A city transport authority is tendering for unattended coffee kiosks in its metro stations. Each kiosk needs a six-axis robot arm with a cup holder, standing on the counter frame, to carry paper cups from the machines around it to the serving hatch. Passengers watch through glass, so no cable or hose may show, and the surfaces must wipe clean. The kiosks serve 400 drinks a day for five years. The authority's own fitters look after them with hand tools, and should be able to change wearing parts with the arm in place. The arm must hold its pose when power fails, and will be assessed to ISO 10218-1. Later tools will need air and signals near the wrist.

The maker is a general machinery works. In house or on call it has machining, gear cutting, welding, forging, sheet metal, several kinds of foundry, plastics and rubber moulding, extrusion, printing, finishing and electronics.

| Need | Target or limit |
|---|---|
| Volume | 500 a year |
| Price, without drive cabinet | 14,000 euros |
| Payload, tool included | 4 kg |
| Full cup | 0.5 kg, 75 mm across where held |
| Cup placed level | 800 mm from the column's centre, 100 to 600 mm above the mounting face |
| Column's turn | at least 200° each way |
| Empty half turn | 1 s at most |
| Return to a taught point | ±0.1 mm |
| Space when parked | 250 wide, 800 deep, 700 mm high |
| Mass | 50 kg at most |
| Motor supply | 200 V, 1200 W in all |
| Enclosure | IP40 |
| Lines for later tools | two air, 12 signals |
| Tool face | ISO 9409-1-31.5-4-M5 |
| Counter frame | four M8 on a 160 mm square; two 6 mm pins, 184 mm apart, 60 mm ahead of centre |

**Design reasoning**

**Reach against a small parking space**

The cup must get 800 mm out from the column, yet the parked arm has only 800 mm of depth and 700 mm of height. I put the shoulder axis 350 mm up and 40 mm ahead of the waist, with an upper arm of 310 mm and 335 mm from elbow to wrist. The cup sits 258 mm beyond the wrist centre. With the tool level, the wrist then has to be 800 - 258 - 40 = 502 mm ahead of the shoulder axis. At the 600 mm height, with the holder 33 mm below the wrist, that is √(502² + 283²) = 576 mm away. The links reach 645.

The simple way to park is upper arm upright, forearm forward. That stands 350 + 310 + 59 = 719 mm high, which is too much. So the upper arm leans back 55° and the forearm folds over it, to 157° at the limit. The upper arm is bowed to the rear and scooped out to let the forearm in. Parked, the top is at about 590 mm and the depth is about 700.

Width decides the shoulder drive. A 400 W motor 98 mm long, hung outside a cheek whose seat is 57 mm from the middle, would end at 155 mm, where half the space is 125. I put the motor in line inside the upper arm's barrel, between two cheeks. The whole arm is then about 213 mm wide.

**Torque, joint by joint**

Backlash rules out ordinary planetary gearboxes: one arc minute at 943 mm of reach is 0.27 mm, against ±0.1. All six joints get bought strain wave reducers with their own crossed roller bearings. I take 70 % efficiency, or the reducer's own rating if that is lower.

- Shoulder: stretched out, the payload gives 39 N × 0.645 m + 6 N m = 31 N m. With my estimate of the link masses the total is about 84. A 1.27 N m motor through 100:1 gives 87 rated and 204 peak. Through 80:1 it would give about 70, which is too little.
- Elbow: it has to hold about 33 N m. A 0.48 N m motor through 80:1 gives only 27, so a 24 to 36 tooth belt brings the ratio to 120:1 and the torque to 40. The belt also sets the motor 109 mm down the arm, toward the shoulder.
- Waist: a half turn in 1 s needs 12.6 rad/s² and a top speed of 360°/s. With an estimated 5.5 kg m² for the stretched, loaded arm that is 69 N m. The same motor as the shoulder's, through 80:1, gives 70 rated, 178 peak and 420°/s.
- Wrist: roll has 14 N m, pitch 7 and tool roll 5.4. I limit the payload's moment about the pitch axis to 6 N m.

A tool roll motor mounted wholly ahead of the pitch axis would put 84 + 28 = 112 mm before the flange. Instead both wrist motors lie across the forearm, and the flange is 85 mm from the pitch axis. A belt, a cross shaft on the pitch axis and a pair of mitre gears carry the drive to the last joint. The price is that the controller must take out the coupling between the two joints.

**Stopping a waist that turns more than once**

Turning 200° each way is 400° in all, and a fixed pin against a fixed lug stops short of 360. A bronze dog therefore trails in two grooves, one in the base's deck and one in the steel adapter above. It moves 84° each way in the deck, and the adapter's groove gives the rest. The controller's limit is ±240°, with polyurethane buffers 4° beyond. They face ½ × 5.5 × 7.33² = 148 J.

The shoulder's forward stop is a steel block in the near cheek, reaching into a groove in the barrel. Peak torque and weight press its buffer with 288 N m / 63.5 mm = 4.5 kN, or 23 MPa on 11 × 18 mm. Elbow and pitch stop on rubber pads.

**Wires through the joints**

Nothing may show, so the waist and forearm roll have hollow reducers, of 29 and 22 mm bore, each driven by a belt from a motor beside it. Acetal tubes line the bores. The harness loops in the far cheek and enters the arm through a bearing stub with an 87 mm bore. It passes the elbow through a 52 mm one. At the roll joint it twists 200° over 330 mm, about 600° a metre, so the wires lie loose there. Two harnesses meet in plugs under the far fork cover. Two 4 mm hoses and sixteen tool signals end at a plate on top of the forearm.

**Making 500 a year to a price**

The six large structural parts are hollow and curved. Milled from solid, most of the block would be chips; dies for six castings this size have too few parts to carry them. I choose sand castings in A356, heat treated and then machined, with the two seats of each fork in line. Walls run from about 4 mm in the outer links to 10 in the base. The eight side covers are ABS mouldings of 2.8 mm, because they need screw bosses and a smooth outside. Motor plates, hatches and brackets are laser-cut sheet. Caps, stubs and sleeves are turned in C45, and the wrist housing is milled in 6061. Price also makes me repeat bought parts: the waist and shoulder motors are alike, so are those of forearm roll and pitch, and pitch and tool roll use the same type of reducer.

The tool is a hub, a stem and an open fork, all in 6061. The seat is 75 mm across and the mouth 70, so the fork goes in lower on the cup's taper and then lifts.

**Building and mending it**

The waist drive goes into the base first, then the adapter and shoulder. The upper arm drops between the cheeks, and its reducer, stop, motor and stub follow from the sides. The elbow, the roll drive on its own housing, the forearm and the wrist come next. The harnesses are threaded while the base is still open below, then the wrist motors, covers and tool go on.

**Check against the brief**

- Payload: not shown yet at 4 kg. Its centre must be on the tool axis, within 68 mm of the flange (6 N m / 39 N = 153 mm, less 85). A full cup takes 1.3 N m plus the holder's own weight. The shoulder holds 84 of its 87 N m, a thin margin that rests on estimated masses, and pitch has 1 N m left for the wrist's own weight. Both sums must be redone with the model's masses, and a drive that falls short made stronger.
- Cup position: met, 576 mm needed of 645 with the holder at 600 mm. The cup's foot may hang √(645² - 502²) - 283 = 122 mm lower.
- Column's turn: met, ±240°.
- Half turn: met by calculation, with 69 N m needed of 178 peak, and 360°/s of 420.
- Return to ±0.1 mm: to be tested.
- Parked space: met, about 213 × 700 × 590 mm.
- Mass: met, 41.3 kg with the tool.
- Supply: met in rated output, 2 × 400 + 150 + 2 × 100 + 50 = 1200 W at 200 V. The draw with losses and peaks is still to be calculated for the work cycle.
- IP40: to be tested. Some running gaps are 1.5 to 2.5 mm and let a 1 mm wire in, so it has to be stopped behind them, by the sealed reducers and bearings and by the labyrinth under the shoulder. The 4 mm gauge holes through the far cheek and the far sides of both forks bypass these. So does the 5.5 mm tooling hole in the near cheek, which the stop's window leaves open to the gap beside the barrel. All need plugs that aren't in the model yet.
- Tool lines: met, two air and 16 signals.
- Tool face, the counter frame's holes and pins, and cup: met, with four M5 on 31.5 mm, four 9 mm holes on a 160 mm square, two 6 mm pin holes 184 mm apart and 60 ahead, and a 75 mm seat.
- No cable showing: met on the arm itself. The supply cables and hoses leave the rear of the base, 45 mm up, and the kiosk must hide them there, if the authority agrees. A later tool's lines would show from the forearm's plate to the tool, and need a covered guide. Wiping clean: missed as drawn, since the sunk cover screws leave small pockets. No cloth gets into these, so before release each needs a flush plug that a fitter can pull out, with flatter screw heads where the waist covers' pockets are too shallow for one, and then a wiping test. The pockets open on slanting skin, some of it by 45° or more, so no single plug lies flush in all of them: the plugs' shapes, or flatter places for the screws, have to be worked out.
- Five years' life: to be tested for 400 × 365 × 5 = 730,000 drinks, after a life calculation for reducers and bearings. The hoses are the worry, as they bend to an estimated 13 mm radius with elbow and roll at their ends.
- Wearing parts changed in place: missed in part. The back-up cells and the elbow, pitch and tool roll belts come out behind covers, with hex keys. The waist and forearm roll belts do not, because the harness runs through their loops and the waist motor comes out from below. A spare of each must therefore lie tied round the wires and hoses from the start, and the counter frame needs an opening under the base, which I have to ask the authority for. Whether the tied loops stay clear of the twisting wires, whether the roll belt can be fitted through the opening under the elbow's lid, and whether new hoses can be drawn in, has to be tried.
- Holding on power failure: missed as drawn at the elbow, otherwise to be tested. Every motor has a spring brake, and the shoulder's must hold 84 / 100 = 0.84 N m. Every joint but the shoulder also depends on its belt. If the elbow's breaks, the forearm drops on a fitter's hands, so before release that joint needs a spring brake on its reducer's input shaft, between reducer and pulley, where it also holds while the belt is changed. It must bear well over 33 / 80 = 0.41 N m, as the masses are estimates, and it pushes the belt outward, under a deeper near fork cover. How thick the brake is, how far the motor must move out with the belt, and whether the deeper cover still passes the cheek have to be worked out. Whether the wrist joints, with up to 6 N m from the payload and the wrist's own weight, need the same is for the risk assessment to settle. The model still lacks this elbow brake and its deeper cover, the tied spare belts, the plugs for the gauge and tooling holes, and the plugs and flatter heads for the cover screws.
- ISO 10218-1: to be assessed. Forearm roll and tool roll have only the controller's limits, no mechanical stops. The assessment must settle whether they need stops or safety-rated limits.
- Price: not costed, so quotes must be set against the 14,000 euros. Sand castings, sheet parts and repeated drives serve it at 500 a year.

design.py (build123d, millimetres) builds the pieces and their assembly, and ends with product, the parts list, where each made piece names the folder of its shop programs. Its other words: bodies: what moves as one, the first standing still; joins: how the copies of a body hold; joints: a tree, each at 0 in the pose drawn; stops: copies that meet at the end of a range; couples: gears, screws, belts and cables; followers: pushed along until they touch; order: each copy with the way it comes from, and how far; show: about six seconds of the product at work; stands: false if it is held, hung or bolted down; mounted: what a wall, door or bench holds; pushed: stays until it is moved on; yearly: how many are made in a year; spec: the ratings, loads, sizes and flows of such a product; drives: what moves each axis; tools: tool points with their payload; harnesses: wires and cables with their ends, holds and runs, cut to length. Part 1 of 4:

FILE: design.py
import math
from bisect import bisect
from collections import namedtuple
from functools import cache
from itertools import accumulate

from build123d import *


# ---------------------------------------------------------------- axes and pose
SHOULDER_HEIGHT, SHOULDER_OFFSET = 350, 40
UPPER_ARM, ELBOW_OFFSET, FOREARM, WRIST = 310, 10, 335, 85
LEAN, DIP = -55, 7  # upper arm from upright, forearm below level; the tool is level
ELBOW_ANGLE = 90 - LEAN + DIP  # from straight
J1_RANGE, J2_RANGE, J4_RANGE, J5_RANGE, J6_RANGE = 240, 120, 200, 120, 360
J3_OPEN, J3_FOLDED = -7, 157

# ---------------------------------------------------------------- end stops and origins
J1_OVERRUN, OPEN_OVERRUN, OVERRUN = 4, 2, 1  # past the controller's limits: to the buffers of J1; to the pad of the opening elbow; to the other stops
DOG_R, DOG_WIDTH, DOG_HALF, DOG_PLAY, DOG_IN_DECK, DOG_IN_ADAPTER = 71, 10, 8, 0.3, 15, 5.5  # half: degrees
DOG_FOOT_HALF, DECK_GROOVE_WIDTH, DECK_GROOVE_END = 16, 25, 167  # half and end: degrees
DOG_TRAVEL = 84  # each way, in the deck; the adapter's groove gives the rest
J1_BUFFER_WIDTH = 20  # 25 cm3 each: the stretched arm's 148 J squeeze one by 30 %, with 9 kN
STOP_PAD, STOP_STOCK = (40, 10, 4), 2  # stock: cast on the faces that set the stops of J5 and the opening elbow
# The forward stop of J2: a steel block on the near cheek reaches through a window, and holds a buffer in a groove of the barrel.
# The stretched arm's 82 J squeeze its 14 cm3 by 30 %, with 6 kN; peak torque and weight together press it with 23 MPa.
J2_BUFFER_R, J2_BUFFER_WIDTH, J2_BUFFER_HEIGHT, J2_GROOVE = 63.5, 11, 18, (13, 18)  # groove: width, depth
BLOCK_R, BLOCK_FOOT, BLOCK_PCD, BLOCK_PLAY, BLOCK_KEY, FINGER_LENGTH = 90, 11, 162, 0.5, 8, 28.5  # key and finger: from the foot
BLOCK_ANGLE, BLOCK_HALF, BLOCK_FINGER, J2_BUFFER_TIP = -112, 38, -20, 42  # degrees: the block's middle from the front; from there, its ends, the finger's face, the buffer's round end
ORIGIN_PIN = 4  # a gauge pin through two reamed holes zeroes a joint: arm upright, forearm and wrist level; J6 by the flange's pin hole
J1_ORIGIN, J2_ORIGIN, J3_ORIGIN, J4_ORIGIN, J5_ORIGIN = (120, 156), (-70, 19), (44, -33), 160, (22, -26)  # angle and height; x, z from the axis; x

# ---------------------------------------------------------------- common sizes
CAST_WALL, COVER_WALL = 6, 2.8
SEAM = 0.6  # between a cover and its neighbour
LEAD_IN = 0.5
PLAY, WIDE_PLAY = 0.03, 0.1  # off the diameter of a pilot; of one over 100
TIGHT, SLIP, END_FLOAT = 0.02, 0.02, 0.5  # a support bearing has one ring tight and one that slides along the axis; a 688 is half as tight
DRAFT, BASE_DRAFT = 1.5, 1.1
PITCH = {3: 0.5, 4: 0.7, 5: 0.8, 6: 1.0, 8: 1.25}
CLEAR = {3: 3.4, 4: 4.5, 5: 5.5, 6: 6.6, 8: 9}
COUNTERBORE = {3: 6, 4: 8, 5: 10}
CAP_HEAD = {3: (5.5, 2.5), 4: (7, 3), 5: (8.5, 4), 6: (10, 5), 8: (13, 6)}  # ISO 4762: head, key
BUTTON_HEAD = {3: (5.7, 1.65, 2), 4: (7.6, 2.2, 2.5), 6: (10.5, 3.3, 4)}  # ISO 7380: head, height, key

# ---------------------------------------------------------------- bought drives
# Trade sizes 14 to 25 and frames 40 and 80, in variants made to order: short shafts, tapped 40 flanges, sockets in the case, a 22 bore at J4
Reducer = namedtuple("Reducer", "size od flange pcd count screw body back reach out_d out_pcd out_count out_screw bore in_d in_pcd in_length")
J1_UNIT = Reducer(25, 115, 9, 102, 12, 4, 90, 27.5, 21, 76, 57, 12, 4, 29, 42, 35.5, 6)
J2_UNIT = Reducer(25, 110, 17, 102, 12, 4, 92, 0, 34, 84, 70, 12, 4, 14, 28, 0, 0)
J3_UNIT = Reducer(20, 90, 7, 82, 12, 3, 72, 0, 45, 62, 52, 16, 4, 0, 8, 0, 12.5)
J4_UNIT = Reducer(17, 84, 7, 74, 12, 3, 64, 28.5, 20, 54, 40, 12, 3, 22, 34, 28, 7)
WRIST_UNIT = Reducer(14, 70, 6, 62, 8, 3, 54, 0, 28, 42, 30, 12, 3, 0, 8, 0, 9.5)
OUTPUT_PILOT, OUTPUT_THREAD = 2, 6  # how far an output sits in its link; depth of its threads
OUTPUT_CENTRE, INPUT_CENTRE, FLANGE_SINK = 12, 24, 3  # centring recesses and counterbores of the closed units
SMALL_FRAME, SMALL_PILOT, SMALL_PCD, SMALL_SHAFT, SMALL_SHAFT_LENGTH = 40, 30, 46, 8, 14
SMALL_LENGTH = {50: 84, 100: 94, 150: 108}  # by watts, with brake and encoder
POWER_FROM_TAIL, ENCODER_FROM_TAIL = 26, 15
BIG_FRAME, BIG_CORNERS, BIG_PILOT, BIG_PCD, BIG_FLANGE, BIG_SHAFT, BIG_SHAFT_LENGTH = 80, 102, 70, 90, 8, 14, 25
BIG_STATOR, BIG_BRAKE, BIG_ENCODER = 52, (58, 74), (48, 98)  # length; diameter and far end
BIG_SOCKET, SOCKET_BLOCK = (33.5, 12), ((18, 40), (-20, 20))  # beside the brake
MOTOR_MOUTH, ENCODER_MOUTH, MOUTH_DEPTH = (10.3, 7.3), (10.4, 4.6), 6.5  # latching Micro-Fit 2x3, 600 V, and JST GH 7
FLAT, HUB_SET = 0.5, 6  # depth of a shaft's flat; set screw of the J2 wave generator
Key = namedtuple("Key", "width length in_shaft in_hub")  # DIN 6885 A, with the depths of its keyways; 3 wide on the 8 shafts, as on trade servos
BIG_KEY, J3_KEY, SMALL_KEY, KEY_END = Key(5, 20, 3, 2.3), Key(3, 10, 1.8, 1.4), Key(3, 8, 1.8, 1.4), 1
J2_RING, WRIST_RING, RING_GROOVE = (73, 1.5), (36, 1.5), (2, 1.15)  # O-rings that close the grease rooms: bore and cord; width and depth
J5_SEAL, SHAFT_SEAL = (28, 38, 7), (8, 14, 4)  # rotary shaft seals, DIN 3760 form A: shaft, seat, width
Tooth = namedtuple("Tooth", "pitch land groove depth tip back belt face")  # HTD form; land: tips inside the pitch line; tip: their radius
HTD3, HTD5 = Tooth(3, 0.38, 1.86, 1.28, 0.3, 0.8, 6, 7), Tooth(5, 0.57, 3.3, 2.2, 0.48, 1.2, 9, 11)
WIDE_HTD3 = HTD3._replace(belt=9, face=10)
PULLEY_FLANGE, PULLEY_RIM = 1.5, 2.5
BELTS = {"J1": (HTD5, 36, 36, 62), "J3": (WIDE_HTD3, 36, 24, 110), "J4": (HTD3, 40, 30, 60), "J5": (HTD3, 20, 20, 100), "J6": (HTD3, 20, 20, 72)}  # teeth: driven, motor, belt
J2_BEARING, J3_BEARING, J5_BEARING, SHAFT_BEARING = (100, 125, 13), (60, 78, 10), (30, 42, 7), (8, 16, 5)
MITRE_TEETH, MITRE_MODULE, MITRE_FACE, MITRE_MOUNT, MITRE_BORE, MITRE_HUB, MITRE_SET = 20, 1, 4.5, 20, 6, 15, 16
INNER_RING_SEAT = 10.4  # bears on a 688's inner ring only

# ---------------------------------------------------------------- base
BASE_R, BASE_ROOM_R, BASE_TOP = 100.5, 91, 161
BOX_REAR, BOX_HALF, BOX_TOP, BOX_ROOM_HALF = -150, 57, 148, 47
BOX_ROUND = 10  # the upper arm's back passes over it at the end of J2
FOOT, FOOT_HEIGHT, FOOT_PITCH = 208, 16, 160
DECK_UNDER, DECK_TOP, DECK_WELL_R = 137, 150, 95
DECK_RIB_R, DECK_RIB_UNDER, DECK_RIB_END = 53, 129, 171  # under the dog's groove, open behind for the motor's shaft
PARTITION_UNDER, PARTITION_FRONT = 63.5, -113  # shuts the cells off from the sockets; their lead passes in the 8 that it leaves to the motor
J1_SEAT, J1_MOTOR_FACE, J1_PLATE = 158, 105, 5
J1_OUTPUT, J1_PADS, J1_PAD = J1_SEAT + J1_UNIT.reach, J1_MOTOR_FACE + J1_PLATE, 13
J1_POSTS = [(x, y) for x in (-41, -58) for y in (-50, 50)]
BOTTOM_R, BOTTOM_REAR, BOTTOM_HALF, BOTTOM_SEAT, BOTTOM_SHEET = 97, -126, 52, 6, 3
BOTTOM_BOSSES = [(88 * math.cos(math.radians(a)), 88 * math.sin(math.radians(a))) for a in (-95, -35, 35, 95)]
BOTTOM_SCREWS = BOTTOM_BOSSES + [(-119, -35), (-119, 35)]
EARTH_BOSS, LOCK_WASHER = (18, 12), 0.5
PANEL_SHEET, PANEL_WIDTH, PANEL_SCREW_Y, REAR_WINDOW = 3, 108, 48.5, 42
PANEL_Z, PANEL_HEIGHT, BATTERY_Z, BATTERY_HEIGHT = 45, 45, 103, 70
Socket = namedtuple("Socket", "at shell flange pitch")
POWER_SOCKET, SIGNAL_SOCKET, SOCKET_BACK = Socket((24.5, 0), 32, 39, 29.4), Socket((-28, 0), 26, 32, 25), 10  # power: MIL-DTL-26482 shell 20
AIR_INLETS = [(-3.5, z) for z in (-8, 8)]
BOARD, BOARD_SHEET, BOARD_STANDOFF = (78, 62), 2, 5
BOARD_HOLES = [(x, y) for x in (-35, 35) for y in (-27, 27)]
CELL_ROWS, CELL_PEG = (18, 0, -18), (23.2, 6)  # three AA holders
MARK_FRONT, MARK_WIDTH, MARK_TOP, MARK_ANGLE = 108, 20, 182, 20  # origin lugs of J1

# ---------------------------------------------------------------- shoulder
RING_R, RING_UNDER, LEDGE = 103.5, 163, 189
CHEEK_R, CHEEK_IN, CHEEK_SEAT, CHEEK_OUT, CHEEK_FULL = 76, 47, 55, 103, (2.7, 5)
CHEEK_ROWS = [(178, -103, 103, 2, 2), (203, -102, 99, 2, 2), (228, -98, 89, 2.1, 2.3), (256, -88, 85, 2.3, 3), (290, -75, 97, 2.5, 4), (322, -62, 111, 2.7, 5)]  # z, rear, front, fullness
CHEEK_NAPE = [(-25, 394), (-47, 356)]
POCKET_FLOOR, POCKET_CREST, POCKET_SLOPE, POCKET_BLEND = 224, 9, 29, 18
RING_REAR, ROOM_REAR = -96, -19  # the ring is cut back for the upper arm; the cable room ends at the J2 stop
FLARE_FROM, FLARE = 106, 28  # the cheeks open at the rear for the arm's flare
ADAPTER_R, ADAPTER_UNDER, ADAPTER_PILOT, ADAPTER_STEP, ADAPTER_HUB, ADAPTER_TOP = 93, 151.5, 130, 177, 98, 187
ADAPTER_BEVEL = (9, 5)  # under the pocket's slope
SHOULDER_PCD, SHOULDER_BOLT_ANGLES, SHOULDER_DOWEL_ANGLE = 168, (71, 85, 99), 57  # on both sides; the dowels carry the J1 origin on to the shoulder
CAP_SEAT, CAP_PILOT, CAP_PCD, CAP_OD, CAP_FLANGE, CAP_NOSE, CAP_END = 57, 118, 127, 136, 5, 104, 8
CAP_COUNT, CAP_FIRST, CAP_STEP = 12, -54, 23  # its screws leave room for the stop block
J2_BOSS_R, J2_BEARING_Y = 68, 55
OVAL, OVAL_AT, OVAL_SEAT, OVAL_THICK, OVAL_PITCH = (48, 24), (13, 192), 104, 5, 13
HATCH, HATCH_X, HATCH_SHEET = (40, 52), 30, 1.5
CHEEK_SCREWS = [(77, 271, 55, 61), (-50, 325, 55, 61), (-32, 198, 86, 90), (52, 198, 74, 80)]  # x, z, foot, floor of the pocket
TOOLING_HOLE = (19, 210.5)
LIFT_SCREWS, LIFT_SEAT = [(87, 210), (91, 196)], 39

# ---------------------------------------------------------------- upper arm: x to its front, z along it
BARREL_R, BARREL_HALF = 75, 45.5
FORK_IN, FORK_SEAT, FORK_R = 56, 66, 59
ARM_ROWS = [(0, -75, 75, 70, 3.5, 8), (30, -81, 69, 66, 3.5, 8), (65, -87, 54, 54, 3.5, 7), (98, -89, 42, 45, 3.5, 5), (125, -88, 39, 52, 3.5, 5), (160, -86, 39, 71, 3.7, 6),
            (190, -84, 41, 85, 4.1, 7.5), (220, -81, 45, 91, 3.9, 7), (265, -73.5, 56, 92, 3.4, 6.3), (310, -66, 64, 91, 3, 6)]  # z, rear, front, half width, fullness
WAIST_SEAT, WAIST_FROM = 34, 100
WAIST_FRONT = [(33, WAIST_FROM), (3, 171)]
WAIST_WEB, WEB_HOLES = (108, 150), [(-51, 117), (-3, 117), (-51, 141), (-16, 141)]  # ties front and back, and takes the fixture's screws
ARM_SEAM_AT, ARM_SEAM_R = (-12, 258), 100
SCOOP = [(0, -60), (100, -57.5), (150, -48), (190, -44.5), (420, -43)]  # floor of the scoop, along the folded forearm
SCOOP_LIP, DISH_R, DISH_DEPTH, DISH_TILT = 10, 70, 7, 8
J2_LUG_R, J2_LUG_ANGLE, J2_LUG_HALF = 166, 34.5, 28  # the stop lug on the back: its tip from J2, behind the arm's line
J2_SEAT, J2_MOTOR_FACE, BARREL_BORE, BARREL_NEAR_WALL, BARREL_FAR_WALL = 43.5, 34.5, 108, 22.5, 34
J2_STUB_OD, J2_STUB_PCD, J2_STUB_FLANGE, J2_STUB_BORE, J2_STUB_END = 124, 116, 6, 87, J2_BEARING_Y + J2_BEARING[2]
KEEPER_OD, KEEPER_PCD, KEEPER_SHEET, PULLER_NOTCH = 106, 94, 2, 14
J3_SEAT, J3_STUB_PILOT, J3_STUB_BORE, J3_STUB_FLANGE = 62, J3_UNIT.body, 52, 4  # one bore through both ears
J3_BELT_ANGLE = 245  # from the elbow toward the motor
J3_SLOTS = [(-2, 29), (28, 24), (29, -11)]
MOTOR_PLATE, SLOT_TRAVEL = 2, 3
FORK_SCREWS = [(51, 306, 66, 70), (27, 186, 66, 69), (-76.5, 192, 66, 68.5), (-46, 334, 66, 70)]
WAIST_SCREWS = [(21, 108, 34, 38), (-74, 108, 34, 38), (1, 148, 34, 53)]

# ---------------------------------------------------------------- elbow and J4 housing: x along the forearm
ELBOW_R, ELBOW_HALF, ELBOW_FRONT, J4_FRONT = 58, 53.5, 103, 188
ELBOW_ROWS = [(0, -58, 58, ELBOW_HALF, 9, 9), (35, -57, 57, ELBOW_HALF, 7, 7), (70, -55, 57, ELBOW_HALF, 5.5, 5.5), (103, -53, 57, ELBOW_HALF, 5, 5), (145, -43, 57, 54.5, 4.3, 4.3), (195, -37, 57, 59, 4, 4)]
ELBOW_HUB_WALL, ELBOW_BEARING_Y, ELBOW_DATUM = 7, 42.5, 6
J3_SLOT_Y, J3_SLOT_WIDTH, J3_SLOT_R, J3_SLOT_END = -34, 24, 43, 288  # round the elbow's back: its end meets a tongue of the arm as the elbow opens
J3_TONGUE, J3_PAD, J3_PAD_R = [(0, -46), (7, -47), (19, -63), (0, -63)], (18, 10, 4), 51.5
LID, LID_X, LID_SEAT, LID_SHEET = (72, 62), 62, 59, 2
J4_SEAT, J4_MOTOR_FACE, J4_PLATE, J4_BELT_ANGLE = 130, 80, 3, 16.5
J4_OUTPUT = J4_SEAT + J4_UNIT.reach
J4_BOLTS = [(y, z) for y in (-41, 41) for z in (-31, 31)]
J4_DOWELS, DOWEL, DOWEL_IN = [(y, -42) for y in (-41, 41)], (5, 12), 7
J4_SPACERS, SPACER_FLATS, SPACER_STUD = [(y, z) for y in (-41, 41) for z in (0, 17)], 7, 8  # a key reaches their screws under the lid
J4_TIE = (-19, 23)  # a cable bracket on the motor plate, under the lid
J4_PAD_X, J4_PAD_Z = 176, -38  # stops the elbow as it folds

# ---------------------------------------------------------------- forearm: x along it, z = 0 on J4
FOREARM_REAR, FOREARM_SEAT, TIP_IN, TIP_LENGTH = 189.5, 41, 36, 52
FOREARM_ROWS = [(183, -47, 47, 58.5, 4, 4), (215, -47, 47, 60.5, 4, 4), (275, -48, 46, 61, 4, 4), (335, -46, 45, 61, 4, 4)]
NOSE_OD, NOSE_BORE, NOSE_WALL = 82, 72, 6
CROTCH_X, CROTCH_HALF, CROTCH_HOLE, GUARD_SHEET, GUARD_WING, GUARD_WIDTH = 282, 16, 48, 1, 12, 70
CROTCH_RAKE, J5_PAD_ALONG, J5_PAD_SUNK = 35, 18.5, 1
GUARD_HALF = CROTCH_HALF + 0.2
WRIST_PLATE, WRIST_SLOTS = (40, 66), [(x, z) for x in (-11, 11) for z in (-27, 27)]
FOREARM_SCREWS = [(197, 37.5, 41, 44), (197, -37.5, 41, 44), (367, 25, 41, 44), (367, -26, 41, 44)]
BADGE, BADGE_X, BADGE_FLOOR, BADGE_SHEET = (116, 44), 268, 59.8, 1.5
SERVICE, SERVICE_X, SERVICE_SEAT = (50, 46), 229, 48.5
TOOL_SOCKETS, TOOL_PORTS = [(-7, 0), (11, 0)], [(2, -12), (2, 12)]
BULKHEAD, BULKHEAD_PITCH, BULKHEAD_LENGTH, NUT_FLATS, NUT_THICK, AIR_DROP, AIR_NOSE, AIR_BACK = 10, 0.75, 7, 12, 2.5, 16, 8, 12

# ---------------------------------------------------------------- wrist and tool: x along J6, from the wrist centre
WRIST_R, WRIST_HALF, WRIST_BOX, WRIST_FRONT, WRIST_ROOM, WRIST_WALL = 32, 35, 33, 43, 37, 5
J6_SEAT, CARTRIDGE_D, SLEEVE_PILOT, SLEEVE_OD, SLEEVE_PCD = 46, 23, 43, 60, 52
NIPPLE_THREAD, NIPPLE_DEEP, NIPPLE_FLATS, NIPPLE_HEX = 6, 5.5, 7, 3  # DIN 71412 A
DRAIN_THREAD, DRAIN_RING, DRAIN_SPOT = 6, (10, 6.2, 1), (12, 1)  # copper ring DIN 7603 A, and its spot face
SLEEVE_TIP, SLEEVE_CONE, SHAFT_SEAL_Y = 18, (1.3, 3.5), 30  # the cone leads the J5 seal's lip on
NOSE_RING, NOSE_STEP_D, NOSE_LENGTH = 13, 50, 23
FLANGE_D, FLANGE_RECESS, FLANGE_PCD, FLANGE_PIN = 40, 20, 31.5, 5  # ISO 9409-1-31.5-4-M5
HUB_THICK, HUB_SPIGOT, STEM_SCREW_Z = 9, 4, 4.5
STEM_WIDTH, STEM_ROOT, STEM_KNEE = 13, 18, 183
HOLDER_TOP, HOLDER_THICK, HOLDER_FROM, HOLDER_TIP, HOLDER_WIDTH = -33, 13, 206, 293, 87
LAP_FROM, LAP_SCREWS, LAP_SINK = 186, (191, 200), 1.2
CUP_X, CUP_SEAT, CUP_MOUTH = 258, 75, 70
PAD, PAD_PROUD, PAD_AHEAD = (24, 8, 4), 0.5, 8  # let into the prong, and past its tip

# ---------------------------------------------------------------- cable bracket
BRACKET_SHEET, BRACKET_FOOT, BRACKET_WIDTH, BRACKET_TONGUE, BRACKET_HEIGHT, BRACKET_HOLE = 2, 13, 19, 9, 20, 8.5
BRACKET_BEND, BRACKET_HEAD = 1, (12, 2)  # the head keeps the tie on
TIE_HOLE, TIE_HOLE_Z = 3.5, 9
BRACKET_PITCH = J4_UNIT.out_pcd * math.sin(math.pi / J4_UNIT.out_count)  # shares two screws of the J4 output

# ---------------------------------------------------------------- frames of the links
GROUND = Location()
ARM = Pos(SHOULDER_OFFSET, 0, SHOULDER_HEIGHT) * Rot(0, LEAN, 0)
ELBOW = ARM * Pos(0, 0, UPPER_ARM) * Rot(0, DIP - LEAN, 0)
FORE = ELBOW * Pos(0, 0, ELBOW_OFFSET)
HAND = FORE * Pos(FOREARM, 0, 0) * Rot(0, -DIP, 0)
FOLDED = Pos(0, 0, UPPER_ARM) * Rot(0, J3_FOLDED - 90, 0)  # the folded elbow, seen from the upper arm
NEAR, FAR = -1, 1
CENTRE = [(0, 0)]
UP, DOWN = (Align.CENTER, Align.CENTER, Align.MIN), (Align.CENTER, Align.CENTER, Align.MAX)


def sin(degrees):
    return math.sin(math.radians(degrees))


def cos(degrees):
    return math.cos(math.radians(degrees))


def tan(degrees):
    return math.tan(math.radians(degrees))


def flank(side, y, x=0, z=0):
    """A face that looks to one side, y out from the middle."""
    return Plane((x, side * y, z), x_dir=(1, 0, 0), z_dir=(0, side, 0))


def level(z, x=0, y=0, way=1):
    return Plane((x, y, z), x_dir=(1, 0, 0), z_dir=(0, 0, way))


def across(x, y=0, z=0, way=1):
    return Plane((x, y, z), x_dir=(0, way, 0), z_dir=(way, 0, 0))


def reverse(plane):
    return Plane(plane.origin, x_dir=plane.x_dir, z_dir=-plane.z_dir)


def spun(face, angle):
    return Plane(face.location * Rot(Z=angle))


def polar(pcd, angles):
    return [(pcd / 2 * cos(a), pcd / 2 * sin(a)) for a in angles]


def circle(pcd, count, start=None):
    """A bolt circle; without a start, it straddles both axes."""
    start = 180 / count if start is None else start
    return polar(pcd, (start + 360 * k / count for k in range(count)))


def corners(width, height, inset=0):
    return [(a * (width / 2 - inset), b * (height / 2 - inset)) for a in (-1, 1) for b in (-1, 1)]


def sided(side, spots):
    """Spots (x, z) in the coordinates of a flank."""
    return [(spot[0], -side * spot[1]) for spot in spots]


def pitch_radius(tooth, teeth):
    return teeth * tooth.pitch / (2 * math.pi)


def centres(joint):
    """The distance at which a belt is taut."""
    tooth, driven, motor, teeth = BELTS[joint]
    free, step = (teeth - (driven + motor) / 2) * tooth.pitch, pitch_radius(tooth, driven - motor)
    return (free + math.sqrt(free ** 2 - 8 * step ** 2)) / 4


# ---------------------------------------------------------------- features
Holes = namedtuple("Holes", "face spots d depth kind through sink", defaults=("drill", True, None))  # sink: diameter and depth of a counterbore


def tapped(face, spots, size, depth, through=False, sink=None):
    return Holes(face, spots, size, depth, "tap", through, sink)


def clearance(face, spots, size, depth, sunk=0):
    return Holes(face, spots, CLEAR[size], depth, sink=(COUNTERBORE[size], sunk) if sunk else None)


def reamed(face, spots, d, depth, all_the_way=False, sink=None):
    return Holes(face, spots, d, depth, "ream", all_the_way, sink)


def pilot_depth(holes):
    """How deep the drill goes at full diameter, ahead of a tap or reamer."""
    return holes.depth + (0 if holes.through or holes.kind == "drill" else 3 * PITCH[holes.d] if holes.kind == "tap" else 1)


def pilot_drill(holes):
    return round(holes.d - {"tap": PITCH.get(holes.d), "ream": 0.2, "drill": 0}[holes.kind], 2)


def rod(face, d, length):
    """A cylinder that stands on a face, or goes into it if the length is negative."""
    return Solid.make_cylinder(d / 2, abs(length), face if length > 0 else reverse(face))


def block(x, y, z):
    (x0, x1), (y0, y1), (z0, z1) = sorted(x), sorted(y), sorted(z)
    return Solid.make_box(x1 - x0, y1 - y0, z1 - z0, Plane((x0, y0, z0)))


def spot_on(face, spot):
    return Plane(face.from_local_coords(spot), x_dir=face.x_dir, z_dir=face.z_dir)


def cut(*tools):
    add(list(tools), mode=Mode.SUBTRACT)


def drill(*patterns):
    """Cuts patterns of holes into the part being built."""
    tools = []
    for holes in patterns:
        tool = rod(Plane.XY, holes.d, -holes.depth)
        if pilot_depth(holes) > holes.depth:
            tool += rod(Plane.XY, pilot_drill(holes), -pilot_depth(holes))
        if holes.sink:
            tool += rod(Plane.XY, holes.sink[0], -holes.sink[1])
        tools += [spot_on(holes.face, spot).location * tool for spot in holes.spots]
    cut(*tools)


def outline(points, radius=0):
    with BuildSketch() as sketch:
        area = sum(a[0] * b[1] - a[1] * b[0] for a, b in zip(points, points[1:] + points[:1]))
        Polygon(*(points if area > 0 else points[::-1]), align=None)
        if radius:
            fillet(sketch.vertices(), radius)
    return sketch.sketch


def disc(d):
    with BuildSketch() as sketch:
        Circle(d / 2)
    return sketch.sketch


def panel(width, height, radius):
    return window((-width / 2, width / 2), (-height / 2, height / 2), radius)


def window(x, y, radius):
    return outline([(x[0], y[0]), (x[1], y[0]), (x[1], y[1]), (x[0], y[1])], radius)


def arc_slot(radius, start, end, width):
    with BuildSketch() as sketch:
        SlotArc(Edge.make_circle(radius, Plane(Rot(Z=start)), 0, end - start), width)
    return sketch.sketch


def band(radius, width):
    return radius - width / 2, radius + width / 2


def sector(radii, start, end, rounding=(0, 0)):
    """A piece of a ring; rounding: of its inner and its outer corners."""
    with BuildSketch() as sketch:
        with BuildLine():
            inner, outer = [ThreePointArc(*polar(2 * radii[0], (start, (start + end) / 2, end))), ThreePointArc(*polar(2 * radii[1], (start, (start + end) / 2, end)))]
            Line(inner @ 0, outer @ 0)
            Line(inner @ 1, outer @ 1)
        make_face()
        for radius, corner in zip(radii, rounding):
            if corner:
                fillet([v for v in sketch.vertices() if abs(math.hypot(v.X, v.Y) - radius) < 0.01], corner)
    return sketch.sketch


def slot(length, width):
    with BuildSketch() as sketch:
        SlotOverall(length, width)
    return sketch.sketch


def prism(sketch, face, length):
    return Solid.extrude(face * sketch.face(), face.z_dir * length)


def drafted(sketch, face, length, angle=DRAFT):
    """A prism that narrows as it leaves the face, or widens if the angle is negative."""
    return face.location * Solid.extrude_taper(sketch.face(), (0, 0, length), angle)


def sideways(sketch, y0, y1):
    """A side view (x, z), drawn out from y0 to y1."""
    return prism(sketch, Plane.XZ.offset(-y0), y0 - y1)


def lug(points, half):
    """A side view (x, z), drafted both ways from the parting."""
    near = drafted(outline(points), Plane.XZ, half)
    return near + near.mirror(Plane.XZ)


def lead_in(profile, size=LEAD_IN):
    """A half section (r, z), drawn anticlockwise, with its square outer corners chamfered."""
    out = []
    for a, b, c in zip(profile[-1:] + profile, profile, profile[1:] + profile[:1]):
        before, after = Vector(b) - Vector(a), Vector(c) - Vector(b)
        if b[0] and before.normalized().cross(after.normalized()).Z > 0.99 and min(before.length, after.length) > 2.4 * size:
            out += [tuple(Vector(b) - before.normalized() * size)[:2], tuple(Vector(b) + after.normalized() * size)[:2]]
        else:
            out.append(b)
    return out


def turned(profile, *patterns):
    with BuildPart() as part:
        revolve(Plane.XZ * outline(profile).face(), Axis.Z)
        if patterns:
            drill(*patterns)
    return part.part


Bore = namedtuple("Bore", "face d depth fit", defaults=(False,))  # fit: a seat to H7, with a lead-in


def bore(*seats):
    for seat in seats:
        r = seat.d / 2
        mouth = [(r, -LEAD_IN), (r + LEAD_IN, 0)] if seat.fit else [(r, 0)]
        cut(seat.face.location * turned([(0, -seat.depth), (r, -seat.depth), *mouth, (0, 0)]))


def ring_grooves(size, *faces):
    width, depth = RING_GROOVE
    cut(*(reverse(face).location * make_spacer(size[0] + 2 * width, size[0], depth) for face in faces))


# ---------------------------------------------------------------- sculpted skins
def section(place, row):
    """A closed section through a row: station, low, high, half width and two exponents of fullness."""
    station, low, high, half, n, m = row
    steps, edges = 16, []
    fine = [(math.copysign(abs(cos(a / 4)) ** (2 / n), cos(a / 4)), sin(a / 4) ** (2 / m) if 0 < a < 720 else 0) for a in range(721)]
    run = [0, *accumulate(math.dist(a, b) + 1 / 400 for a, b in zip(fine, fine[1:]))]
    marks = [(bisect(run, s := run[-1] * k / steps) - 1, s) for k in range(1, steps)]
    unit = [fine[0], *([a + (b - a) * (s - run[i]) / (run[i + 1] - run[i]) for a, b in zip(fine[i], fine[i + 1])] for i, s in marks), fine[-1]]
    taper = [(v - 0.5) * half * tan(DRAFT) for _, v in unit]  # from the parting in the middle, round the joint's end too
    for side in (1, -1):
        points = [Vector(place(station + t * max(-station, 0) / ELBOW_R, (low + high) / 2 + side * u * ((high - low) / 2 - t), side * v * half)) for (u, v), t in zip(unit, taper)]
        edges.append(Edge.make_spline(points, [points[1] - points[0], points[-1] - points[-2]], parameters=list(range(steps + 1)), scale=False))
    return Wire(edges)


def lofted(place, rows):
    sections = [section(place, row) for row in rows]
    ends = [Face(Wire([half, Edge.make_line(half @ 1, half @ 0)])) for wire in (sections[0], sections[-1]) for half in wire.edges()]
    return Solid(Shell([*Shell.make_loft(sections).faces(), *ends]))


def round_end(row, length, dome):
    """Rows that close a skin round a joint's axis; dome draws the sides in too."""
    station, low, high, half, n, m = row
    mid = (low + high) / 2
    return [(station + length * cos(a), mid + (low - mid) * sin(a), mid + (high - mid) * sin(a), half * (1 - dome * cos(a) ** 4), n, m) for a in range(78, 0, -12)]


def even(rows, count):
    """Rows at even steps, on curves that pass through the given ones without overshooting."""
    steps = [math.hypot(b[0] - a[0], max(abs(v - u) for u, v in zip(a[1:4], b[1:4]))) for a, b in zip(rows, rows[1:])]
    rates = [[(v - u) / h for u, v in zip(a, b)] for a, b, h in zip(rows, rows[1:], steps)]
    slopes = [rates[0], *([2 * p * q / (p + q) if p * q > 0 else 0 for p, q in zip(a, b)] for a, b in zip(rates, rates[1:])), rates[-1]]
    run, out = [0, *accumulate(steps)], []
    for i in range(count):
        s = run[-1] * i / (count - 1)
        k = min(bisect(run, s), len(steps)) - 1
        t, h = (s - run[k]) / steps[k], steps[k]
        out.append([(1 + 2 * t) * (1 - t) ** 2 * a + t * (1 - t) ** 2 * h * p + t * t * (3 - 2 * t) * b + t * t * (t - 1) * h * q
                    for a, b, p, q in zip(rows[k], rows[k + 1], slopes[k], slopes[k + 1])])
    return out


def inset(rows, wall):
    out = []
    for k, (station, low, high, half, n, m) in enumerate(rows):
        a, b = rows[max(k - 1, 0)], rows[min(k + 1, len(rows) - 1)]
        thick = [wall * math.hypot(1, (b[i] - a[i]) / (b[0] - a[0])) for i in (1, 2, 3)]
        out.append((station, low + thick[0], high - thick[1], half - thick[2], n, m))
    return out


@cache
def arm_skin(wall=0):
    rows = inset(ARM_ROWS, wall)
    rows = round_end(rows[0], wall - BARREL_R, 0)[::-1] + rows + round_end(rows[-1], FORK_R - wall, 0.22)
    return lofted(lambda s, u, y: (u, y, s), even(rows, 34))


@cache
def elbow_skin(wall=0):
    rows = inset(ELBOW_ROWS, wall)
    rows = round_end(rows[0], wall - ELBOW_R, 0.03)[::-1] + rows
    return lofted(lambda s, u, y: (s, y, u), even(rows, 20))


@cache
def forearm_skin(wall=0):
    rows = inset(FOREARM_ROWS, wall)
    rows += round_end(rows[-1], TIP_LENGTH - wall, 0.2)
    return lofted(lambda s, u, y: (s, y, u), even(rows, 20))


@cache
def shoulder_skin(wall=0):
    """Contours from one cheek's crown to the other's: the drum below, domes round J2 above."""
    half, contours = CHEEK_OUT - wall, []
    for angle in range(-84, 85, 12):
        y = half * sin(angle)

        def drawn_in(x, z, cx, cz, n, m):
            share = (1 - abs(y / half) ** m) ** (1 / n) * (1 - wall / math.hypot(x - cx, z - cz))
            return Vector(cx + (x - cx) * share, y, cz + (z - cz) * share)

        dome = [(SHOULDER_OFFSET + CHEEK_R * cos(a), SHOULDER_HEIGHT + CHEEK_R * sin(a)) for a in range(0, 121, 24)] + CHEEK_NAPE
        points = [*(drawn_in(front, z, (rear + front) / 2, z, n, m) for z, rear, front, n, m in CHEEK_ROWS),
                  *(drawn_in(x, z, SHOULDER_OFFSET, SHOULDER_HEIGHT, *CHEEK_FULL) for x, z in dome),
                  *(drawn_in(rear, z, (rear + front) / 2, z, n, m) for z, rear, front, n, m in CHEEK_ROWS[::-1])]
        curve = Edge.make_spline(points, parameters=list(range(len(points))))
        contours.append(Wire([curve, Edge.make_line(points[-1], points[0])]))
    return Solid.make_loft(contours)


# ---------------------------------------------------------------- places of the drives, each in its link's frame
J1_AT = level(J1_SEAT)
J1_MOTOR_AT = level(J1_MOTOR_FACE, -centres("J1"))
J1_PULLEY_AT = level(J1_SEAT - J1_UNIT.back - J1_UNIT.in_length + PULLEY_FLANGE, way=-1)
J2_AT = Plane(flank(NEAR, J2_SEAT).location * Rot(0, 0, 15))  # its screws pass between the motor's
J2_MOTOR_AT = flank(NEAR, J2_MOTOR_FACE)
J3_AT = reverse(flank(NEAR, J3_SEAT + J3_UNIT.flange, 0, UPPER_ARM))
J3_OUTPUT = J3_SEAT + J3_UNIT.flange - J3_UNIT.reach
J3_MOTOR = (centres("J3") * cos(J3_BELT_ANGLE), UPPER_ARM + centres("J3") * sin(J3_BELT_ANGLE))
J3_MOTOR_AT = flank(NEAR, FORK_SEAT, *J3_MOTOR)
J4_AT = across(J4_SEAT, 0, ELBOW_OFFSET)
J4_MOTOR = (centres("J4") * sin(J4_BELT_ANGLE), -centres("J4") * cos(J4_BELT_ANGLE))
J4_PLATE_AT = across(J4_MOTOR_FACE, 0, ELBOW_OFFSET)
J4_MOTOR_AT = spot_on(J4_PLATE_AT, J4_MOTOR)
J4_PULLEY_AT = reverse(J4_AT.offset(PULLEY_FLANGE - J4_UNIT.back - J4_UNIT.in_length))
WRIST_BELT_Y = FOREARM_SEAT + WRIST_UNIT.flange
J5_AT = reverse(flank(NEAR, WRIST_BELT_Y, FOREARM))
J5_OUTPUT = WRIST_BELT_Y - WRIST_UNIT.reach
J5_MOTOR_AT = flank(NEAR, FOREARM_SEAT, FOREARM - centres("J5"))
J6_MOTOR_AT = flank(FAR, FOREARM_SEAT, FOREARM - centres("J6"))
J6_AT = across(J6_SEAT)
J6_OUTPUT = J6_SEAT + WRIST_UNIT.reach
PANEL_AT, BATTERY_AT = across(BOX_REAR, 0, PANEL_Z, -1), across(BOX_REAR, 0, BATTERY_Z, -1)
BOARD_AT = across(BOX_REAR + BOARD_STANDOFF, 0, BATTERY_Z)
BASE_EARTH, SHOULDER_EARTH = level(14, -40, -75, -1), flank(FAR, CHEEK_SEAT, 58, 230)
HUB_INSIDE = ELBOW_HUB_WALL - J3_OUTPUT
ARM_EARTH, ELBOW_EARTH, FOREARM_EARTH = flank(FAR, FORK_SEAT, -4, 192), flank(FAR, HUB_INSIDE, 8, 13), flank(FAR, FOREARM_SEAT, 199.5, 27)
OVAL_ON, HATCH_AT = flank(NEAR, OVAL_SEAT, *OVAL_AT), level(POCKET_FLOOR, HATCH_X)
LID_AT, SERVICE_AT = level(LID_SEAT, LID_X), level(SERVICE_SEAT, SERVICE_X)
PANEL_SCREWS, BATTERY_SCREWS = corners(2 * PANEL_SCREW_Y, PANEL_HEIGHT - 14), corners(2 * PANEL_SCREW_Y, BATTERY_HEIGHT - 14)
SHOULDER_BOLTS = polar(SHOULDER_PCD, (side * a for side in (NEAR, FAR) for a in SHOULDER_BOLT_ANGLES))
SHOULDER_DOWELS = polar(SHOULDER_PCD, (side * SHOULDER_DOWEL_ANGLE for side in (NEAR, FAR)))
CAP_SCREWS, BLOCK_SCREWS = polar(CAP_PCD, (CAP_FIRST + k * CAP_STEP for k in range(CAP_COUNT))), polar(BLOCK_PCD, (-30, 0, 30))
OVAL_SCREWS = [(k * OVAL_PITCH, 0) for k in (-1, 0, 1)]
HATCH_SCREWS = [(0, k * (HATCH[1] / 2 - 5)) for k in (-1, 1)]
LID_SCREWS, SERVICE_SCREWS, GUARD_SCREWS = corners(*LID, 6), corners(*SERVICE, 5), [(-30, 0), (30, 0)]

# a bracket's tongue stands at the origin of its place, and its foot runs along x
BRACKET_SPOTS = [(BRACKET_HOLE, k * BRACKET_PITCH / 2) for k in (-1, 1)]
BASE_BRACKET = Plane((10, 72, 30), x_dir=(0, 1, 0), z_dir=(0, 0, -1))
SHOULDER_BRACKET = flank(FAR, CHEEK_SEAT, 33, 214)
STUB_BRACKET = Plane((0, J2_STUB_END + KEEPER_SHEET + BRACKET_SHEET, 38), x_dir=(0, 0, 1), z_dir=(0, -1, 0))
WAIST_BRACKET, FORK_BRACKET = flank(FAR, CAST_WALL / 2, -26, 124), flank(FAR, FORK_SEAT, -32, 246)
J4_SPACER = ELBOW_FRONT - J4_MOTOR_FACE - J4_PLATE
ELBOW_BRACKET = Plane((-11, HUB_INSIDE, 5), x_dir=(0, 0, -1), z_dir=(0, 1, 0))
PLATE_BRACKET = reverse(spun(spot_on(J4_PLATE_AT, J4_TIE), 90))
NOSE_BRACKET = across(J4_OUTPUT + NOSE_WALL, J4_UNIT.out_pcd / 2 * cos(180 / J4_UNIT.out_count) - BRACKET_HOLE)

# seats of the stop pads, which lie across the arm
J2_STOP = Plane(Pos(SHOULDER_OFFSET, 0, SHOULDER_HEIGHT) * Rot(0, -J2_RANGE - OVERRUN - J2_LUG_ANGLE, 0) * across(-STOP_PAD[2], 0, J2_LUG_R - STOP_PAD[1] / 2 + 1).location)
J3_OPEN_STOP = Plane(FOLDED * across(-SCOOP_LIP, J3_SLOT_Y, -J3_PAD_R, -1).location)
J3_SLOT_STOP = Plane(Rot(0, J3_FOLDED - J3_OPEN + OPEN_OVERRUN, 0) * level(-J3_SLOT_R, -SCOOP_LIP - J3_PAD[2], J3_SLOT_Y, -1).location)  # at the foot of the face that meets this pad
J3_FOLDED_STOP = spun(level(J4_PAD_Z, J4_PAD_X, way=-1), 90)
J5_STOPS = [Plane(Pos(CROTCH_X, 0, k * CROTCH_HALF) * Rot(0, -k * CROTCH_RAKE, 0) * across(-J5_PAD_SUNK, 0, k * J5_PAD_ALONG).location) for k in (-1, 1)]


def j1_origin(radius):
    return Plane(Rot(Z=J1_ORIGIN[0]) * across(radius, 0, J1_ORIGIN[1]).location)


def flange_spots(unit):
    return circle(unit.pcd, unit.count)


def output_spots(unit):
    return circle(unit.out_pcd, unit.out_count)


def cheek(side, y):
    return flank(side, y, SHOULDER_OFFSET, SHOULDER_HEIGHT)


# ---------------------------------------------------------------- base
def bottom_outline(radius, rear, half, corner=12):
    with BuildSketch() as sketch:
        Circle(radius)
        add(window((rear, 0), (-half, half), corner))
        fillet([v for v in sketch.vertices() if abs(abs(v.Y) - half) < 0.01 and v.X > -radius], 6)
    return sketch.sketch


def base_body(stock=0):
    with BuildPart() as base:
        add(drafted(window((BOX_REAR - 10, 0), (-BOX_HALF, BOX_HALF), 0), level(BOX_TOP, way=-1), BOX_TOP + stock, -BASE_DRAFT))
        split(bisect_by=across(BOX_REAR))
        fillet(base.edges().group_by(Axis.Z)[-1].sort_by(Axis.X)[:3], BOX_ROUND)
        if stock:
            extrude(base.faces().sort_by(Axis.X)[0], stock)
        add(drafted(disc(2 * BASE_R), level(BASE_TOP + stock, way=-1), BASE_TOP + stock - FOOT_HEIGHT / 2, -BASE_DRAFT))
        add(Rot(Z=MARK_ANGLE) * drafted(window((BASE_ROOM_R, MARK_FRONT - 4), (-MARK_WIDTH / 2, MARK_WIDTH / 2), 3), level(BASE_TOP + stock, way=-1), BASE_TOP + stock - FOOT_HEIGHT / 2, -BASE_DRAFT))
        add(drafted(panel(FOOT, FOOT, 16), level(FOOT_HEIGHT, way=-1), FOOT_HEIGHT + stock, -DRAFT))
    return base.part


def base_core(stock=0):
    with BuildPart() as core:
        add(prism(bottom_outline(BASE_ROOM_R, BOX_REAR + 10, BOX_ROOM_HALF, 5), level(FOOT_HEIGHT), DECK_UNDER - FOOT_HEIGHT))
        fillet(core.edges().group_by(Axis.Z)[-1], 4)
        add(prism(bottom_outline(BASE_ROOM_R, -112, BOX_ROOM_HALF), level(-25), FOOT_HEIGHT + 25))
        add(prism(window((-REAR_WINDOW, REAR_WINDOW), (26, DECK_UNDER - 1), 4), across(BOX_REAR - 25), 60))
        add(rod(level(DECK_UNDER), J1_UNIT.body - 2 * stock, 50))
        cut(*(rod(level(-25, x, y), 16, 25 + FOOT_HEIGHT + 2) for x, y in BOTTOM_BOSSES))
        cut(rod(reverse(BASE_EARTH), *EARTH_BOSS), prism(window((0, 30), (-12, 12), 3), BASE_BRACKET, -10))
        cut(prism(sector((DECK_RIB_R, DECK_WELL_R), -DECK_RIB_END, DECK_RIB_END, (4, 4)), level(DECK_RIB_UNDER), DECK_TOP - DECK_RIB_UNDER))
        cut(block((BOX_REAR - stock, PARTITION_FRONT), (-BOX_HALF, BOX_HALF), (PARTITION_UNDER, PARTITION_UNDER + CAST_WALL)))
        for side in (NEAR, FAR):  # posts of the motor plate
            cut(prism(window((-85, -34), (side * 42, side * 95), 6), level(J1_PADS + 3), 40))
        cut(*(rod(level(J1_PADS - stock, x, y), J1_PAD, 10) for x, y in J1_POSTS))
    return core.part


BASE_BORES = [Bore(level(J1_SEAT), J1_UNIT.body, J1_SEAT - DECK_UNDER, True)]
BASE_HOLES = [tapped(J1_AT, flange_spots(J1_UNIT), 4, 12.5),
              clearance(level(0, way=-1), corners(FOOT_PITCH, FOOT_PITCH), 8, FOOT_HEIGHT),
              Holes(level(0, way=-1), [(60, -92), (60, 92)], 6, FOOT_HEIGHT, "ream"),
              tapped(level(BOTTOM_SEAT, way=-1), BOTTOM_SCREWS, 4, 6.5), tapped(BASE_EARTH, [(0, 0)], 4, 7)]
BASE_JIG_HOLES = [tapped(PANEL_AT, PANEL_SCREWS, 4, 7), tapped(BATTERY_AT, BATTERY_SCREWS, 4, 7), tapped(BASE_BRACKET, BRACKET_SPOTS, 3, 7),
                  tapped(level(J1_PADS, way=-1), J1_POSTS, 6, 13), reamed(j1_origin(BASE_R + 0.5), CENTRE, ORIGIN_PIN, 7, True)]
DECK_GROOVE = sector(band(DOG_R, DECK_GROOVE_WIDTH), -DECK_GROOVE_END, DECK_GROOVE_END, (5.5, 5.5))


def make_base():
    with BuildPart() as base:
        add(base_body())
        cut(base_core())
        cut(rod(level(J1_SEAT), 2 * DECK_WELL_R, 10))
        with BuildSketch(level(DECK_TOP)):  # the adapter's rim turns in this well, a labyrinth under the shoulder
            Circle(DECK_WELL_R)
            Circle(J1_UNIT.od / 2, mode=Mode.SUBTRACT)
        extrude(amount=BASE_TOP - DECK_TOP, mode=Mode.SUBTRACT)
        cut(prism(bottom_outline(BOTTOM_R, BOTTOM_REAR, BOTTOM_HALF), Plane.XY, BOTTOM_SEAT))
        cut(prism(DECK_GROOVE, level(DECK_TOP), -DOG_IN_DECK))
        bore(*BASE_BORES)
        drill(*BASE_HOLES, *BASE_JIG_HOLES)
    return base.part


DOG_CREST, DOG_HEIGHT = arc_slot(DOG_R, -DOG_HALF, DOG_HALF, DOG_WIDTH), DOG_IN_DECK + ADAPTER_UNDER - DECK_TOP + DOG_IN_ADAPTER - END_FLOAT
DOG_FOOT = sector(band(DOG_R, DECK_GROOVE_WIDTH - DOG_PLAY), -DOG_FOOT_HALF, DOG_FOOT_HALF, (2, 2))
J1_BUFFER_FROM = DOG_TRAVEL + DOG_FOOT_HALF

J1_BUFFER_HALF = (DECK_GROOVE_END - J1_BUFFER_FROM) / 2
J1_BUFFER = sector(band(DOG_R, J1_BUFFER_WIDTH), -J1_BUFFER_HALF, J1_BUFFER_HALF, (3, 3))


def make_j1_stop_dog():
    """Its foot lies in the deck and its crest in the adapter, which drags it along: J1 stops after more than one turn."""
    with BuildPart() as dog:
        extrude(DOG_FOOT, DOG_IN_DECK, dir=(0, 0, 1))
        extrude(DOG_CREST, DOG_HEIGHT, dir=(0, 0, 1))
    return dog.part


def make_j1_buffer():
    """Bonded by its back to an end of the deck's groove, which leaves it room to swell."""
    with BuildPart() as buffer:
        extrude(J1_BUFFER, DOG_IN_DECK, dir=(0, 0, 1))
    return buffer.part


# ---------------------------------------------------------------- shoulder
LEANING_BACK = Plane((SHOULDER_OFFSET, 0, SHOULDER_HEIGHT), x_dir=(-sin(J2_RANGE), 0, cos(J2_RANGE)), z_dir=(-cos(J2_RANGE), 0, -sin(J2_RANGE)))
BLOCK_AT = spun(cheek(NEAR, CAP_SEAT), BLOCK_ANGLE)
BLOCK_BAND, WINDOW_BAND, WINDOW_END = band(J2_BUFFER_R, J2_BUFFER_WIDTH), band(J2_BUFFER_R, J2_BUFFER_WIDTH + 2 * BLOCK_PLAY), J2_BUFFER_TIP + 6
BLOCK_OUTLINE = sector((BLOCK_BAND[0], BLOCK_R), -BLOCK_HALF, BLOCK_HALF, (0, 6))
BLOCK_WINDOW = sector((CAP_PILOT / 2 - 5, WINDOW_BAND[1]), -BLOCK_HALF, WINDOW_END, (3.5, 3.5))


def beyond_cheek(side, y):
    """All that lies outside a cheek's face at y, which flares toward the rear."""
    edge = [(-200, y), (FLARE_FROM, y), (FLARE_FROM + 200, y + 200 * tan(FLARE)), (FLARE_FROM + 200, 200), (-200, 200)]
    return prism(outline([(s, side * v) for s, v in edge]), LEANING_BACK.offset(-300), 600)


def oval(grow=0):
    return slot(OVAL[0] + 2 * grow, OVAL[1] + 2 * grow)


def shoulder_body(stock=0):
    with BuildPart() as shoulder:
        add(shoulder_skin())
        cut(beyond_cheek(NEAR, CHEEK_SEAT), beyond_cheek(FAR, CHEEK_SEAT), rod(level(LEDGE), 300, -50))
        add(rod(level(LEDGE), 2 * RING_R, RING_UNDER - stock - LEDGE))
        add(Rot(Z=MARK_ANGLE) * prism(window((BASE_ROOM_R, MARK_FRONT + 2), (-MARK_WIDTH / 2, MARK_WIDTH / 2), 3), level(RING_UNDER - stock), MARK_TOP - RING_UNDER + stock))
        add(prism(oval(1.5), OVAL_ON.offset(stock), -12 - stock))
        add(rod(cheek(NEAR, CHEEK_IN), CAP_OD, CAP_SEAT + stock - CHEEK_IN))
        add(prism(BLOCK_OUTLINE, BLOCK_AT.offset(stock), CHEEK_IN - CAP_SEAT - stock))
        add(drafted(disc(2 * J2_BOSS_R), cheek(FAR, CHEEK_IN), J2_BEARING_Y + J2_BEARING[2] + stock - CHEEK_IN))
        add([sideways(window((x - 5, x + 5), (LEDGE - 6, z + 5), 4), side * CHEEK_IN, side * foot)
             for x, z, foot, _ in CHEEK_SCREWS if foot > CHEEK_SEAT for side in (NEAR, FAR)])
    return shoulder.part


def shoulder_core(stock=0):
    """The pocket between the cheeks, the bores of J2 and the cable room under the pocket's floor."""
    slope, top = tan(POCKET_SLOPE), SHOULDER_HEIGHT + CHEEK_R + 20
    ceiling = POCKET_FLOOR - CAST_WALL
    foot, head = (J2_STOP.from_local_coords((0, along)) for along in (STOP_PAD[1] / 2 + 1.5, -20))
    with BuildPart() as core:
        add(sideways(outline([(135, POCKET_FLOOR), (135, top), (-112, top), (-112, RING_UNDER - 6), (RING_REAR, RING_UNDER - 6),
                              (RING_REAR, POCKET_FLOOR + (RING_REAR - POCKET_CREST) * slope), (POCKET_CREST, POCKET_FLOOR)]), -99, 99))
        add(sideways(outline([(foot.X, foot.Z), (head.X, head.Z), (foot.X - 30, foot.Z)]), -J2_LUG_HALF - 4, J2_LUG_HALF + 4))  # step for the stop pad
        cut(beyond_cheek(NEAR, CHEEK_IN), beyond_cheek(FAR, CHEEK_IN))
        ramp = sideways(outline([(POCKET_CREST, POCKET_FLOOR), (140, POCKET_FLOOR), (140, POCKET_FLOOR + (140 - POCKET_CREST) * slope)]), -60, 60)
        cut(*(ramp - prism(window((-CHEEK_IN, CHEEK_IN), (POCKET_FLOOR, top), POCKET_BLEND), across(0), 150)).solids())  # floor and cheeks blend at the front
        add(rod(cheek(NEAR, 0), CAP_PILOT - 2 * stock, 80))
        add(rod(cheek(FAR, 0), J2_BEARING[1] - 2 * stock, 85))
        add(rod(level(ADAPTER_STEP + 1 - stock), ADAPTER_PILOT - 2 * stock, -40))
        r, z = ADAPTER_HUB / 2 + 2, ADAPTER_TOP + 1.5
        add(turned([(0, z - 30), (r, z - 30), (r, z - ADAPTER_BEVEL[1]), (r - ADAPTER_BEVEL[0], z), (0, z)]))
        add(sideways(outline([(ROOM_REAR, 170), (ROOM_REAR, ceiling + (ROOM_REAR - 1 - POCKET_CREST) * slope), (POCKET_CREST + 1, ceiling), (50, ceiling), (50, 170)], 4), -38, 38))
        add(sideways(window((6, 32), (LEDGE + 4, ceiling - 1), 5), 0, 72))
        add(prism(window((-14, 14), (-15, 15), 5), HATCH_AT.offset(1), -12))
    return core.part


def cover_holes(side, screws, size, depth):
    return [tapped(flank(side, foot), sided(side, [s for s in screws if s[2] == foot]), size, depth) for foot in sorted({s[2] for s in screws})]


SHOULDER_BORES = [Bore(level(RING_UNDER, way=-1), ADAPTER_PILOT, ADAPTER_STEP + 1 - RING_UNDER, True),
                  Bore(cheek(NEAR, CAP_SEAT), CAP_PILOT, CAP_SEAT - CHEEK_IN + 1, True),
                  Bore(cheek(FAR, J2_BEARING_Y + J2_BEARING[2]), J2_BEARING[1] + SLIP, J2_BEARING_Y + J2_BEARING[2] - CHEEK_IN + 1, True)]
SHOULDER_HOLES = [clearance(level(RING_UNDER, way=-1), SHOULDER_BOLTS, 8, LEDGE - RING_UNDER), reamed(level(RING_UNDER, way=-1), SHOULDER_DOWELS, DOWEL[0], 6),
                  tapped(cheek(NEAR, CAP_SEAT), CAP_SCREWS, 4, CAP_SEAT - CHEEK_IN, True),
                  tapped(OVAL_ON, OVAL_SCREWS, 4, 6.5), tapped(flank(NEAR, LIFT_SEAT + 15.5), LIFT_SCREWS, 4, 24.5, sink=(9, 15.5)),
                  tapped(BLOCK_AT, BLOCK_SCREWS, 6, CAP_SEAT - CHEEK_IN, True), reamed(cheek(FAR, CHEEK_SEAT), sided(FAR, [J2_ORIGIN]), ORIGIN_PIN, CHEEK_SEAT - CHEEK_IN, True)]
SHOULDER_JIG_HOLES = [*(tapped(flank(side, CHEEK_SEAT), sided(side, CHEEK_SCREWS[:2]), 3, CHEEK_SEAT - CHEEK_IN, True) for side in (NEAR, FAR)),
                      *cover_holes(NEAR, CHEEK_SCREWS[2:], 3, 5), *cover_holes(FAR, CHEEK_SCREWS[2:], 3, 5),
                      clearance(flank(NEAR, CHEEK_SEAT), [TOOLING_HOLE], 5, 20), tapped(SHOULDER_BRACKET, BRACKET_SPOTS, 3, 6), tapped(SHOULDER_EARTH, [(0, 0)], 4, 7),
                      tapped(HATCH_AT, HATCH_SCREWS, 3, CAST_WALL, True)]


def make_shoulder():
    with BuildPart() as shoulder:
        add(shoulder_body())
        cut(shoulder_core())
        bore(*SHOULDER_BORES)
        cut(prism(BLOCK_WINDOW, BLOCK_AT, CHEEK_IN - CAP_SEAT))
        drill(*SHOULDER_HOLES, *SHOULDER_JIG_HOLES)
    return shoulder.part


BLOCK_KEY_OUTLINE = sector(BLOCK_BAND, -BLOCK_HALF, BLOCK_HALF, (0, 3))
AHEAD_OF_FINGER = sector(WINDOW_BAND, BLOCK_FINGER, WINDOW_END)
FINGER_OUTLINE, J2_BUFFER = BLOCK_KEY_OUTLINE - AHEAD_OF_FINGER, arc_slot(J2_BUFFER_R, -BLOCK_HALF, J2_BUFFER_TIP, J2_BUFFER_WIDTH) & AHEAD_OF_FINGER
BLOCK_HOLES = [clearance(level(0, way=-1), BLOCK_SCREWS, 6, BLOCK_FOOT)]


def make_j2_stop_block():
    """Its key lies in the cheek's window, and bears on the end behind the finger. It comes out with its buffer once the cheek cover is off."""
    with BuildPart() as stop:
        extrude(BLOCK_OUTLINE, BLOCK_FOOT, dir=(0, 0, 1))
        extrude(BLOCK_KEY_OUTLINE, BLOCK_KEY, dir=(0, 0, -1))
        extrude(FINGER_OUTLINE.face(), FINGER_LENGTH, dir=(0, 0, -1))
        drill(*BLOCK_HOLES)
    return stop.part


def make_j2_buffer():
    """Bonded to the finger only, so that it shortens over its whole length; it swells toward the block's key."""
    with BuildPart() as buffer:
        extrude(J2_BUFFER.face(), J2_BUFFER_HEIGHT, dir=(0, 0, 1))
    return buffer.part


# ---------------------------------------------------------------- upper arm
@cache
def scoop(grow=0):
    """The room that elbow and forearm fold into."""
    floor = [(x, z - grow) for x, z in SCOOP]
    with BuildPart() as room:
        with BuildSketch(Plane.XZ):
            with BuildLine():
                Spline((-110, floor[0][1]), *floor[:-1], (250, floor[-1][1]))
                Polyline((250, floor[-1][1]), (250, 95), (-110, 95), (-110, floor[0][1]))
            make_face()
        extrude(amount=FORK_IN + grow, both=True)
        fillet(room.edges().filter_by(GeomType.BSPLINE), 9 + grow)
        add(rod(flank(NEAR, FORK_IN + grow), 2 * (ELBOW_R + 3 + grow), -2 * (FORK_IN + grow)))
        add(block((-110, -SCOOP_LIP), (-FORK_IN - grow, FORK_IN + grow), (-90, 0)))  # the back wall ends blunt
        if not grow:
            cut(Pos(-SCOOP_LIP, J3_SLOT_Y) * sideways(outline(J3_TONGUE), -J3_PAD[0] / 2, J3_PAD[0] / 2))
    return FOLDED * room.part


def waist_outline(grow=0):
    """The waist cover's recess in side view, open to the rear."""
    with BuildSketch() as sketch:
        add(outline([(-125, WAIST_FROM), *WAIST_FRONT, (WAIST_FRONT[1][0] - 20, 206), (-125, 206)]))
        with Locations(ARM_SEAM_AT):
            Circle(ARM_SEAM_R, mode=Mode.SUBTRACT)
        fillet(sketch.vertices().sort_by(Axis.X)[-2:], 7)
        if grow:
            offset(amount=grow)
    return sketch.sketch
